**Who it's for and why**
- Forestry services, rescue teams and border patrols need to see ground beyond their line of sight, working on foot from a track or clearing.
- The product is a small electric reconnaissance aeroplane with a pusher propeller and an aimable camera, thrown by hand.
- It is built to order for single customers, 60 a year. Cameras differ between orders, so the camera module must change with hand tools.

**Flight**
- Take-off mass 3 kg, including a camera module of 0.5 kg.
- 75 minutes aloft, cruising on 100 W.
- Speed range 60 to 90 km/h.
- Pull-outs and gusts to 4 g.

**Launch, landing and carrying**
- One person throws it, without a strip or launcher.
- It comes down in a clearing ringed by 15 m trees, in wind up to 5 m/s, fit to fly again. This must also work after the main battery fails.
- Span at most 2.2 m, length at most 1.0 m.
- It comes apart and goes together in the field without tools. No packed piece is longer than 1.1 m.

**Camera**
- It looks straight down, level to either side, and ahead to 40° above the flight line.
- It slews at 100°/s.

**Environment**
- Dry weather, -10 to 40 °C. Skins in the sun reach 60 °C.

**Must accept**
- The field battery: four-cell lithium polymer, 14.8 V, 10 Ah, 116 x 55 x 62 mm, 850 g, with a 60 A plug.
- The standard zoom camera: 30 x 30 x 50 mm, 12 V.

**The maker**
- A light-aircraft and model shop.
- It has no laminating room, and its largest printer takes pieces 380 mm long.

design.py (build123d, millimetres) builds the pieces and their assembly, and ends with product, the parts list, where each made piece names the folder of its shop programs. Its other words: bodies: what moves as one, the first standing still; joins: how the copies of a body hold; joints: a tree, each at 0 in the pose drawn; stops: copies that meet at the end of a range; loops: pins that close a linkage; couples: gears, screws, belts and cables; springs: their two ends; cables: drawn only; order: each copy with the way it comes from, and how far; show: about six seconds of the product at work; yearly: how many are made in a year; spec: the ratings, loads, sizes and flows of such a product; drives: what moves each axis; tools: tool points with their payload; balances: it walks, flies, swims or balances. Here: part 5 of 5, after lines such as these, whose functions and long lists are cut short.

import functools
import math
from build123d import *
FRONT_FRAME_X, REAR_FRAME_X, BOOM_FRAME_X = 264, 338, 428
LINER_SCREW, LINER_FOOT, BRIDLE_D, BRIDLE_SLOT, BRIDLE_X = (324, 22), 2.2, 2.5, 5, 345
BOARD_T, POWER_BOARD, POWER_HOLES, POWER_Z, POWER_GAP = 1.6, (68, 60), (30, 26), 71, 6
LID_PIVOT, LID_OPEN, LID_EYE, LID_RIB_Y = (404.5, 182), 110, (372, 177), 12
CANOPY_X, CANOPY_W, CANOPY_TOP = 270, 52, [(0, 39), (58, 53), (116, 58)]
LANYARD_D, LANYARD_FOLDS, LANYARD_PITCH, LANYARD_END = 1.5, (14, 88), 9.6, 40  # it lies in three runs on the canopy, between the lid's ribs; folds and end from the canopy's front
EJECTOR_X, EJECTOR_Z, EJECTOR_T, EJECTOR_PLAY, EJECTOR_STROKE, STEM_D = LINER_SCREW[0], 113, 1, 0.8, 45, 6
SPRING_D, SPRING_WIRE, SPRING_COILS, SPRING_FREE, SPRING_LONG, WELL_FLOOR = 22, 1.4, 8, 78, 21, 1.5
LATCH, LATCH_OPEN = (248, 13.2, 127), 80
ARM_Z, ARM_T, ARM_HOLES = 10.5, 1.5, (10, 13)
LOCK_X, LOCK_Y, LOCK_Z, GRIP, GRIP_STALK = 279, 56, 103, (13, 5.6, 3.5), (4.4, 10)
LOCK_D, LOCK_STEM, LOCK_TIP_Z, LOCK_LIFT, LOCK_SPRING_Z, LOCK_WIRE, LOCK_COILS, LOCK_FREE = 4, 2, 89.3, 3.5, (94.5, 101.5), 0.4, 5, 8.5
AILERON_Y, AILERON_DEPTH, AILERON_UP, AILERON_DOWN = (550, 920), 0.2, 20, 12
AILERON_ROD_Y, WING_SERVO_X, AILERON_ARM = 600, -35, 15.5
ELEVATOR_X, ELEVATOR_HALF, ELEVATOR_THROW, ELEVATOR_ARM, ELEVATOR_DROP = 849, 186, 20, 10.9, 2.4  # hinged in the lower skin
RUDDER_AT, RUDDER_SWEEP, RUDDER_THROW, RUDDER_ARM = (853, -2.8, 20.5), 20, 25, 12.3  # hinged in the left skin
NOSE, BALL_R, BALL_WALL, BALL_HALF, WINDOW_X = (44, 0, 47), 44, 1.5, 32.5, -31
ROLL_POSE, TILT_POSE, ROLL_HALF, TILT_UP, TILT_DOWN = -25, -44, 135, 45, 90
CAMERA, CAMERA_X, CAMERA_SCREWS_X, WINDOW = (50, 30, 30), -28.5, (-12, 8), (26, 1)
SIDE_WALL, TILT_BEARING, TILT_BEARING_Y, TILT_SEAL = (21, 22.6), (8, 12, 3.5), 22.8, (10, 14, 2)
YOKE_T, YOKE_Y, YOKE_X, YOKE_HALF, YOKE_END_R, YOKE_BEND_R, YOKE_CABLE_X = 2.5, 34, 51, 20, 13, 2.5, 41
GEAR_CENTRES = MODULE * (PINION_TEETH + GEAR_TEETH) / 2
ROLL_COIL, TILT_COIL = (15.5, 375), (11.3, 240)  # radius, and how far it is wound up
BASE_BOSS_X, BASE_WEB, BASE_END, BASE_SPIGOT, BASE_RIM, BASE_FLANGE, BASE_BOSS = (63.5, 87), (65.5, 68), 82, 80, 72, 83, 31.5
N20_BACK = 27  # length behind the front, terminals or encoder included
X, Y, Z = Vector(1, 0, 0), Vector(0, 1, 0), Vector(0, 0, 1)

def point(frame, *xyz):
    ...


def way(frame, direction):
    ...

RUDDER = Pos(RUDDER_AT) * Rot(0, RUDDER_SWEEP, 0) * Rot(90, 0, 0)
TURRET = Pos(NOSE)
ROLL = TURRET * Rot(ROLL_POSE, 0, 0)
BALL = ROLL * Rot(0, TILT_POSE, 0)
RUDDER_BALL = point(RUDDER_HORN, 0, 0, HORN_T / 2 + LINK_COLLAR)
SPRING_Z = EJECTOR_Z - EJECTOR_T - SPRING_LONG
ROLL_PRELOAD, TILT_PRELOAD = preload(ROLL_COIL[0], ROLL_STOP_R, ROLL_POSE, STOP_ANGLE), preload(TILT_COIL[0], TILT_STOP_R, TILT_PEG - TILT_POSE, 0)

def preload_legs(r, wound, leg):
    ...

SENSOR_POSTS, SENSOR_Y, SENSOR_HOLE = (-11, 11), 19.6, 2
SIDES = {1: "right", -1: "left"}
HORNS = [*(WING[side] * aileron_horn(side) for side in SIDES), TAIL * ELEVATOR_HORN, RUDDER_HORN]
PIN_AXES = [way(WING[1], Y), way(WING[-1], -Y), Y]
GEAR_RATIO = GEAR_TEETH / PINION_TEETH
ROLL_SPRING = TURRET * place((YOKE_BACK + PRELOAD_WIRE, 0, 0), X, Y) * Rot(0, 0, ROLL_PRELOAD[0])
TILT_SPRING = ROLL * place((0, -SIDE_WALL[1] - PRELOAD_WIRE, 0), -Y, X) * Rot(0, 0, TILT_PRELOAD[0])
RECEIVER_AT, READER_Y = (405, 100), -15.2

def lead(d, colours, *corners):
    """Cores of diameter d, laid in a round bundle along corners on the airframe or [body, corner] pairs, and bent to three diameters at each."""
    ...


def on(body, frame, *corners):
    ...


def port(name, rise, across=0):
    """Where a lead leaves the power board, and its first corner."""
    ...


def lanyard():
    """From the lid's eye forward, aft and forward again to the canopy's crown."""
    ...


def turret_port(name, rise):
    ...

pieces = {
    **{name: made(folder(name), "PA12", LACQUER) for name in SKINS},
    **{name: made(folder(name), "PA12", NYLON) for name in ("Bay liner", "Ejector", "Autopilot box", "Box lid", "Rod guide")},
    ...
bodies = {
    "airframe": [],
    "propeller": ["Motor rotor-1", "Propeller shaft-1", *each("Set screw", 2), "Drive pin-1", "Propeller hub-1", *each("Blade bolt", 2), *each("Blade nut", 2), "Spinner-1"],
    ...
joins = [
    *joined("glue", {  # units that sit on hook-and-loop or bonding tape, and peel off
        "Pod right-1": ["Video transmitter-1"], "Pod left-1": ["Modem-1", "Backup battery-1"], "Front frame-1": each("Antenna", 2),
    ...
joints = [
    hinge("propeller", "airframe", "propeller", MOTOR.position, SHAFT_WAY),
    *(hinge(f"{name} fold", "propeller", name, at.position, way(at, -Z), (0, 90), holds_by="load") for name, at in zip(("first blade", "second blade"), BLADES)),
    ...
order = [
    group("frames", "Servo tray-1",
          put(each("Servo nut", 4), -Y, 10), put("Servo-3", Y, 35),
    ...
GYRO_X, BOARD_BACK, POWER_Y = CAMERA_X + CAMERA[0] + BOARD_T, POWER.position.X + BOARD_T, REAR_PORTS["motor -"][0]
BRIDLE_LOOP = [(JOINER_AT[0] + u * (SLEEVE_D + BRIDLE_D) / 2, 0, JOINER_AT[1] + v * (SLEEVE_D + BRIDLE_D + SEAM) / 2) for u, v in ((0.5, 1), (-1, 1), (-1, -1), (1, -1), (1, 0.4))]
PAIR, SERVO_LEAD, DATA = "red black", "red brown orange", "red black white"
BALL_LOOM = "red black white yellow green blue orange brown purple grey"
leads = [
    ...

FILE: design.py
    lead(BRIDLE_D, "yellow", (CANOPY_X, 0, EJECTOR_Z + 7), (FRONT_FRAME_X - 2, 0, EJECTOR_Z + 5), *BRIDLE_LOOP),  # the bridle's front leg takes the opening shock round the joiner's sleeve
    lead(BRIDLE_D, "yellow", (BRIDLE_X, 0, EJECTOR_Z), (BRIDLE_X, 0, 98), (REAR_FRAME_X, 0, 98)),  # its rear leg sets how the aircraft hangs
    lead(LANYARD_D, "yellow", *lanyard()),
    lead(1.4, DATA, *port("turret", 13), (329, 10, 79), (324, 28, 76), (312, 35, 33), (138.5, 35, 33), (138.5, 20, 14.5), *turret_port("pod", 9.9)[::-1]),
    lead(0.9, PAIR, *turret_port("motor", 10), point(TURRET, 94.6, 16, GEAR_CENTRES), point(TURRET, 94.6, 4.2, GEAR_CENTRES)),
    lead(0.8, DATA, *turret_port("encoder", 10), point(TURRET, 94.6, READER_Y, 0), point(TURRET, BASE_BOSS_X[1] + 4, READER_Y, 0)),
    lead(0.7, BALL_LOOM, *turret_port("ball", 10.2), point(TURRET, 94.8, 0, 0),
         *on("yoke", ROLL, (47.5, 0, 0), (47.5, -18, 0), (YOKE_CABLE_X, -28, 0), (YOKE_CABLE_X, -40.6, 0), (0, -40.6, 0), (0, -18.2, 0)),
         *on("ball", BALL, (8, -18.2, -11), (30, -18.2, -11), (30, -8, -6), (GYRO_X, -8, -6))),
    lead(0.8, DATA, *on("ball", BALL, (GYRO_X, 8, -8), (29, 8, -8), (29, 18.5, -8), (15, 18.5, -8), (15, CAMERA[1] / 2, -8))),  # on from the gyro board to the camera
    lead(0.9, PAIR, *on("ball", BALL, (GYRO_X, -8, 8), (28, -8, 8), (24, -11, GEAR_CENTRES), (4, -11, GEAR_CENTRES), (4, SIDE_WALL[1] - N20_BACK, GEAR_CENTRES))),
    lead(0.8, DATA, *on("ball", BALL, (GYRO_X, 8, 0), (29, 8, 0), (29, SENSOR_Y - BOARD_T / 2, 0), (13, SENSOR_Y - BOARD_T / 2, 0))),
]
cables = [core for cores in leads for core in cores]

product = {
    "name": "Hand-launched reconnaissance aeroplane with pusher propeller",
    "yearly": 60,
    "balances": True,
    "pieces": pieces,
    "bodies": bodies,
    "joins": joins,
    "joints": joints,
    "stops": [
        *({"joint": f"{name} blade fold", "at": at, "between": [f"Blade-{n}", "Propeller hub-1"]} for n, name in ((1, "first"), (2, "second")) for at in (0, 90)),
        *({"joint": "turret roll", "at": side * ROLL_HALF - ROLL_POSE, "between": ["Yoke pin-1", f"Stop pin-{n}"]} for n, side in ((1, -1), (2, 1))),
        *({"joint": "turret tilt", "at": at - TILT_POSE, "between": ["Ball-1", "Stop pin-3"]} for at in (-TILT_DOWN, TILT_UP)),
        *({"joint": "ejector", "at": at, "between": [copy, "Bay liner-1"]} for at, copy in ((0, "Ejector-1"), (EJECTOR_STROKE, "Ejector washer-1"))),
        *({"joint": f"{side} wing lock", "at": at, "between": [f"Lock {part}-{n}", f"Pod {side}-1"]} for n, side in enumerate(SIDES.values(), 1) for at, part in ((0, "grip"), (LOCK_LIFT, "pin")))],
    "loops": [
        *({"between": [f"{name} rod", name], "at": list(horn.position), "axis": list(axis)} for name, horn, axis in zip(("right aileron", "left aileron", "elevator"), HORNS, PIN_AXES)),
        {"between": ["rudder rod", "rudder"], "type": "ball", "at": list(RUDDER_BALL), "axis": list(way(RUDDER, Y))}],
    "couples": [
        {"follows": "roll pinion", "drive": "turret roll", "ratio": -GEAR_RATIO, "between": ["Pinion-1", "Roll shaft-1"]},
        {"follows": "tilt pinion", "drive": "turret tilt", "ratio": GEAR_RATIO, "between": ["Pinion-2", "Tilt gear-1"]}],
    "springs": [
        {"copy": "Ejector spring-1", "from": ["airframe", [EJECTOR_X, 0, SPRING_Z]], "to": ["ejector", [EJECTOR_X, 0, SPRING_Z + SPRING_LONG]]},
        *({"copy": f"Lock spring-{n}", "from": [f"{name} lock", [LOCK_X, side * LOCK_Y, LOCK_SPRING_Z[0]]], "to": ["airframe", [LOCK_X, side * LOCK_Y, LOCK_SPRING_Z[1]]]} for n, (side, name) in enumerate(SIDES.items(), 1)),
        *({"copy": f"{name} spring-1", **{end: [body, list(point(frame, *tip))] for end, body, (_, tip) in zip(("from", "to"), ends, preload_legs(coil[0], *wound[1:]))}}
          for name, frame, coil, wound, ends in (("Roll", ROLL_SPRING, ROLL_COIL, ROLL_PRELOAD, ("yoke", "airframe")), ("Tilt", TILT_SPRING, TILT_COIL, TILT_PRELOAD, ("ball", "yoke"))))],
    "drives": [
        {"joint": "propeller", "by": ["Motor stator-1", "Motor rotor-1"], "rated": 0.36, "peak": 0.45, "speed": 60000},
        *({"joint": f"turret {name}", "by": [f"Gearmotor-{n}", f"Gearmotor shaft-{n}"], "rated": 0.1, "peak": 0.35, "speed": 120} for n, name in ((1, "roll"), (2, "tilt"))),
        *({"joint": name, "by": [f"Servo-{n}", f"Servo arm-{n}"], "rated": round(0.12 * lever, 2), "peak": round(0.35 * lever, 2), "speed": round(400 / lever)}
          for n, (name, lever) in enumerate((("right aileron", AILERON_ARM / ARM_HOLES[1]), ("left aileron", AILERON_ARM / ARM_HOLES[1]),
                                             ("elevator", ELEVATOR_ARM / ARM_HOLES[0]), ("rudder", RUDDER_ARM / ARM_HOLES[0])), 1)),
        {"joint": "parachute latch", "by": ["Servo-5", "Servo arm-5"], "rated": 0.1, "peak": 0.29, "speed": 330}],  # on the 5 V rail
    "tools": [{"on": "Ball-1", "at": list(NOSE), "payload_kg": 0.5}],
    "cables": cables,
    "order": order,
    "show": [
        {"move": {"propeller": 720, "right aileron": -AILERON_UP, "left aileron": AILERON_DOWN, "rudder": 20, "turret roll": 80, "turret tilt": 50}, "seconds": 1.5},
        {"move": {"propeller": 1800, "right aileron": AILERON_DOWN, "left aileron": -AILERON_UP, "rudder": -20, "elevator": -ELEVATOR_THROW, "turret roll": -70, "turret tilt": -40}, "seconds": 2},
        {"move": {"propeller": 2520, "right aileron": 0, "left aileron": 0, "rudder": 0, "elevator": 10, "turret roll": 25, "turret tilt": 0}, "seconds": 1.5},
        {"move": {"first blade fold": 85, "second blade fold": 85, "elevator": 0, "parachute latch": LATCH_OPEN}, "seconds": 0.7},
        {"move": {"parachute hatch": LID_OPEN}, "seconds": 0.5},
        {"move": {"ejector": EJECTOR_STROKE}, "seconds": 0.4}],
    "spec": {"size": [906, 2000, None], "grams": 3000, "volts": 14.8, "watts": 100, "run_hours": 1.25},
}
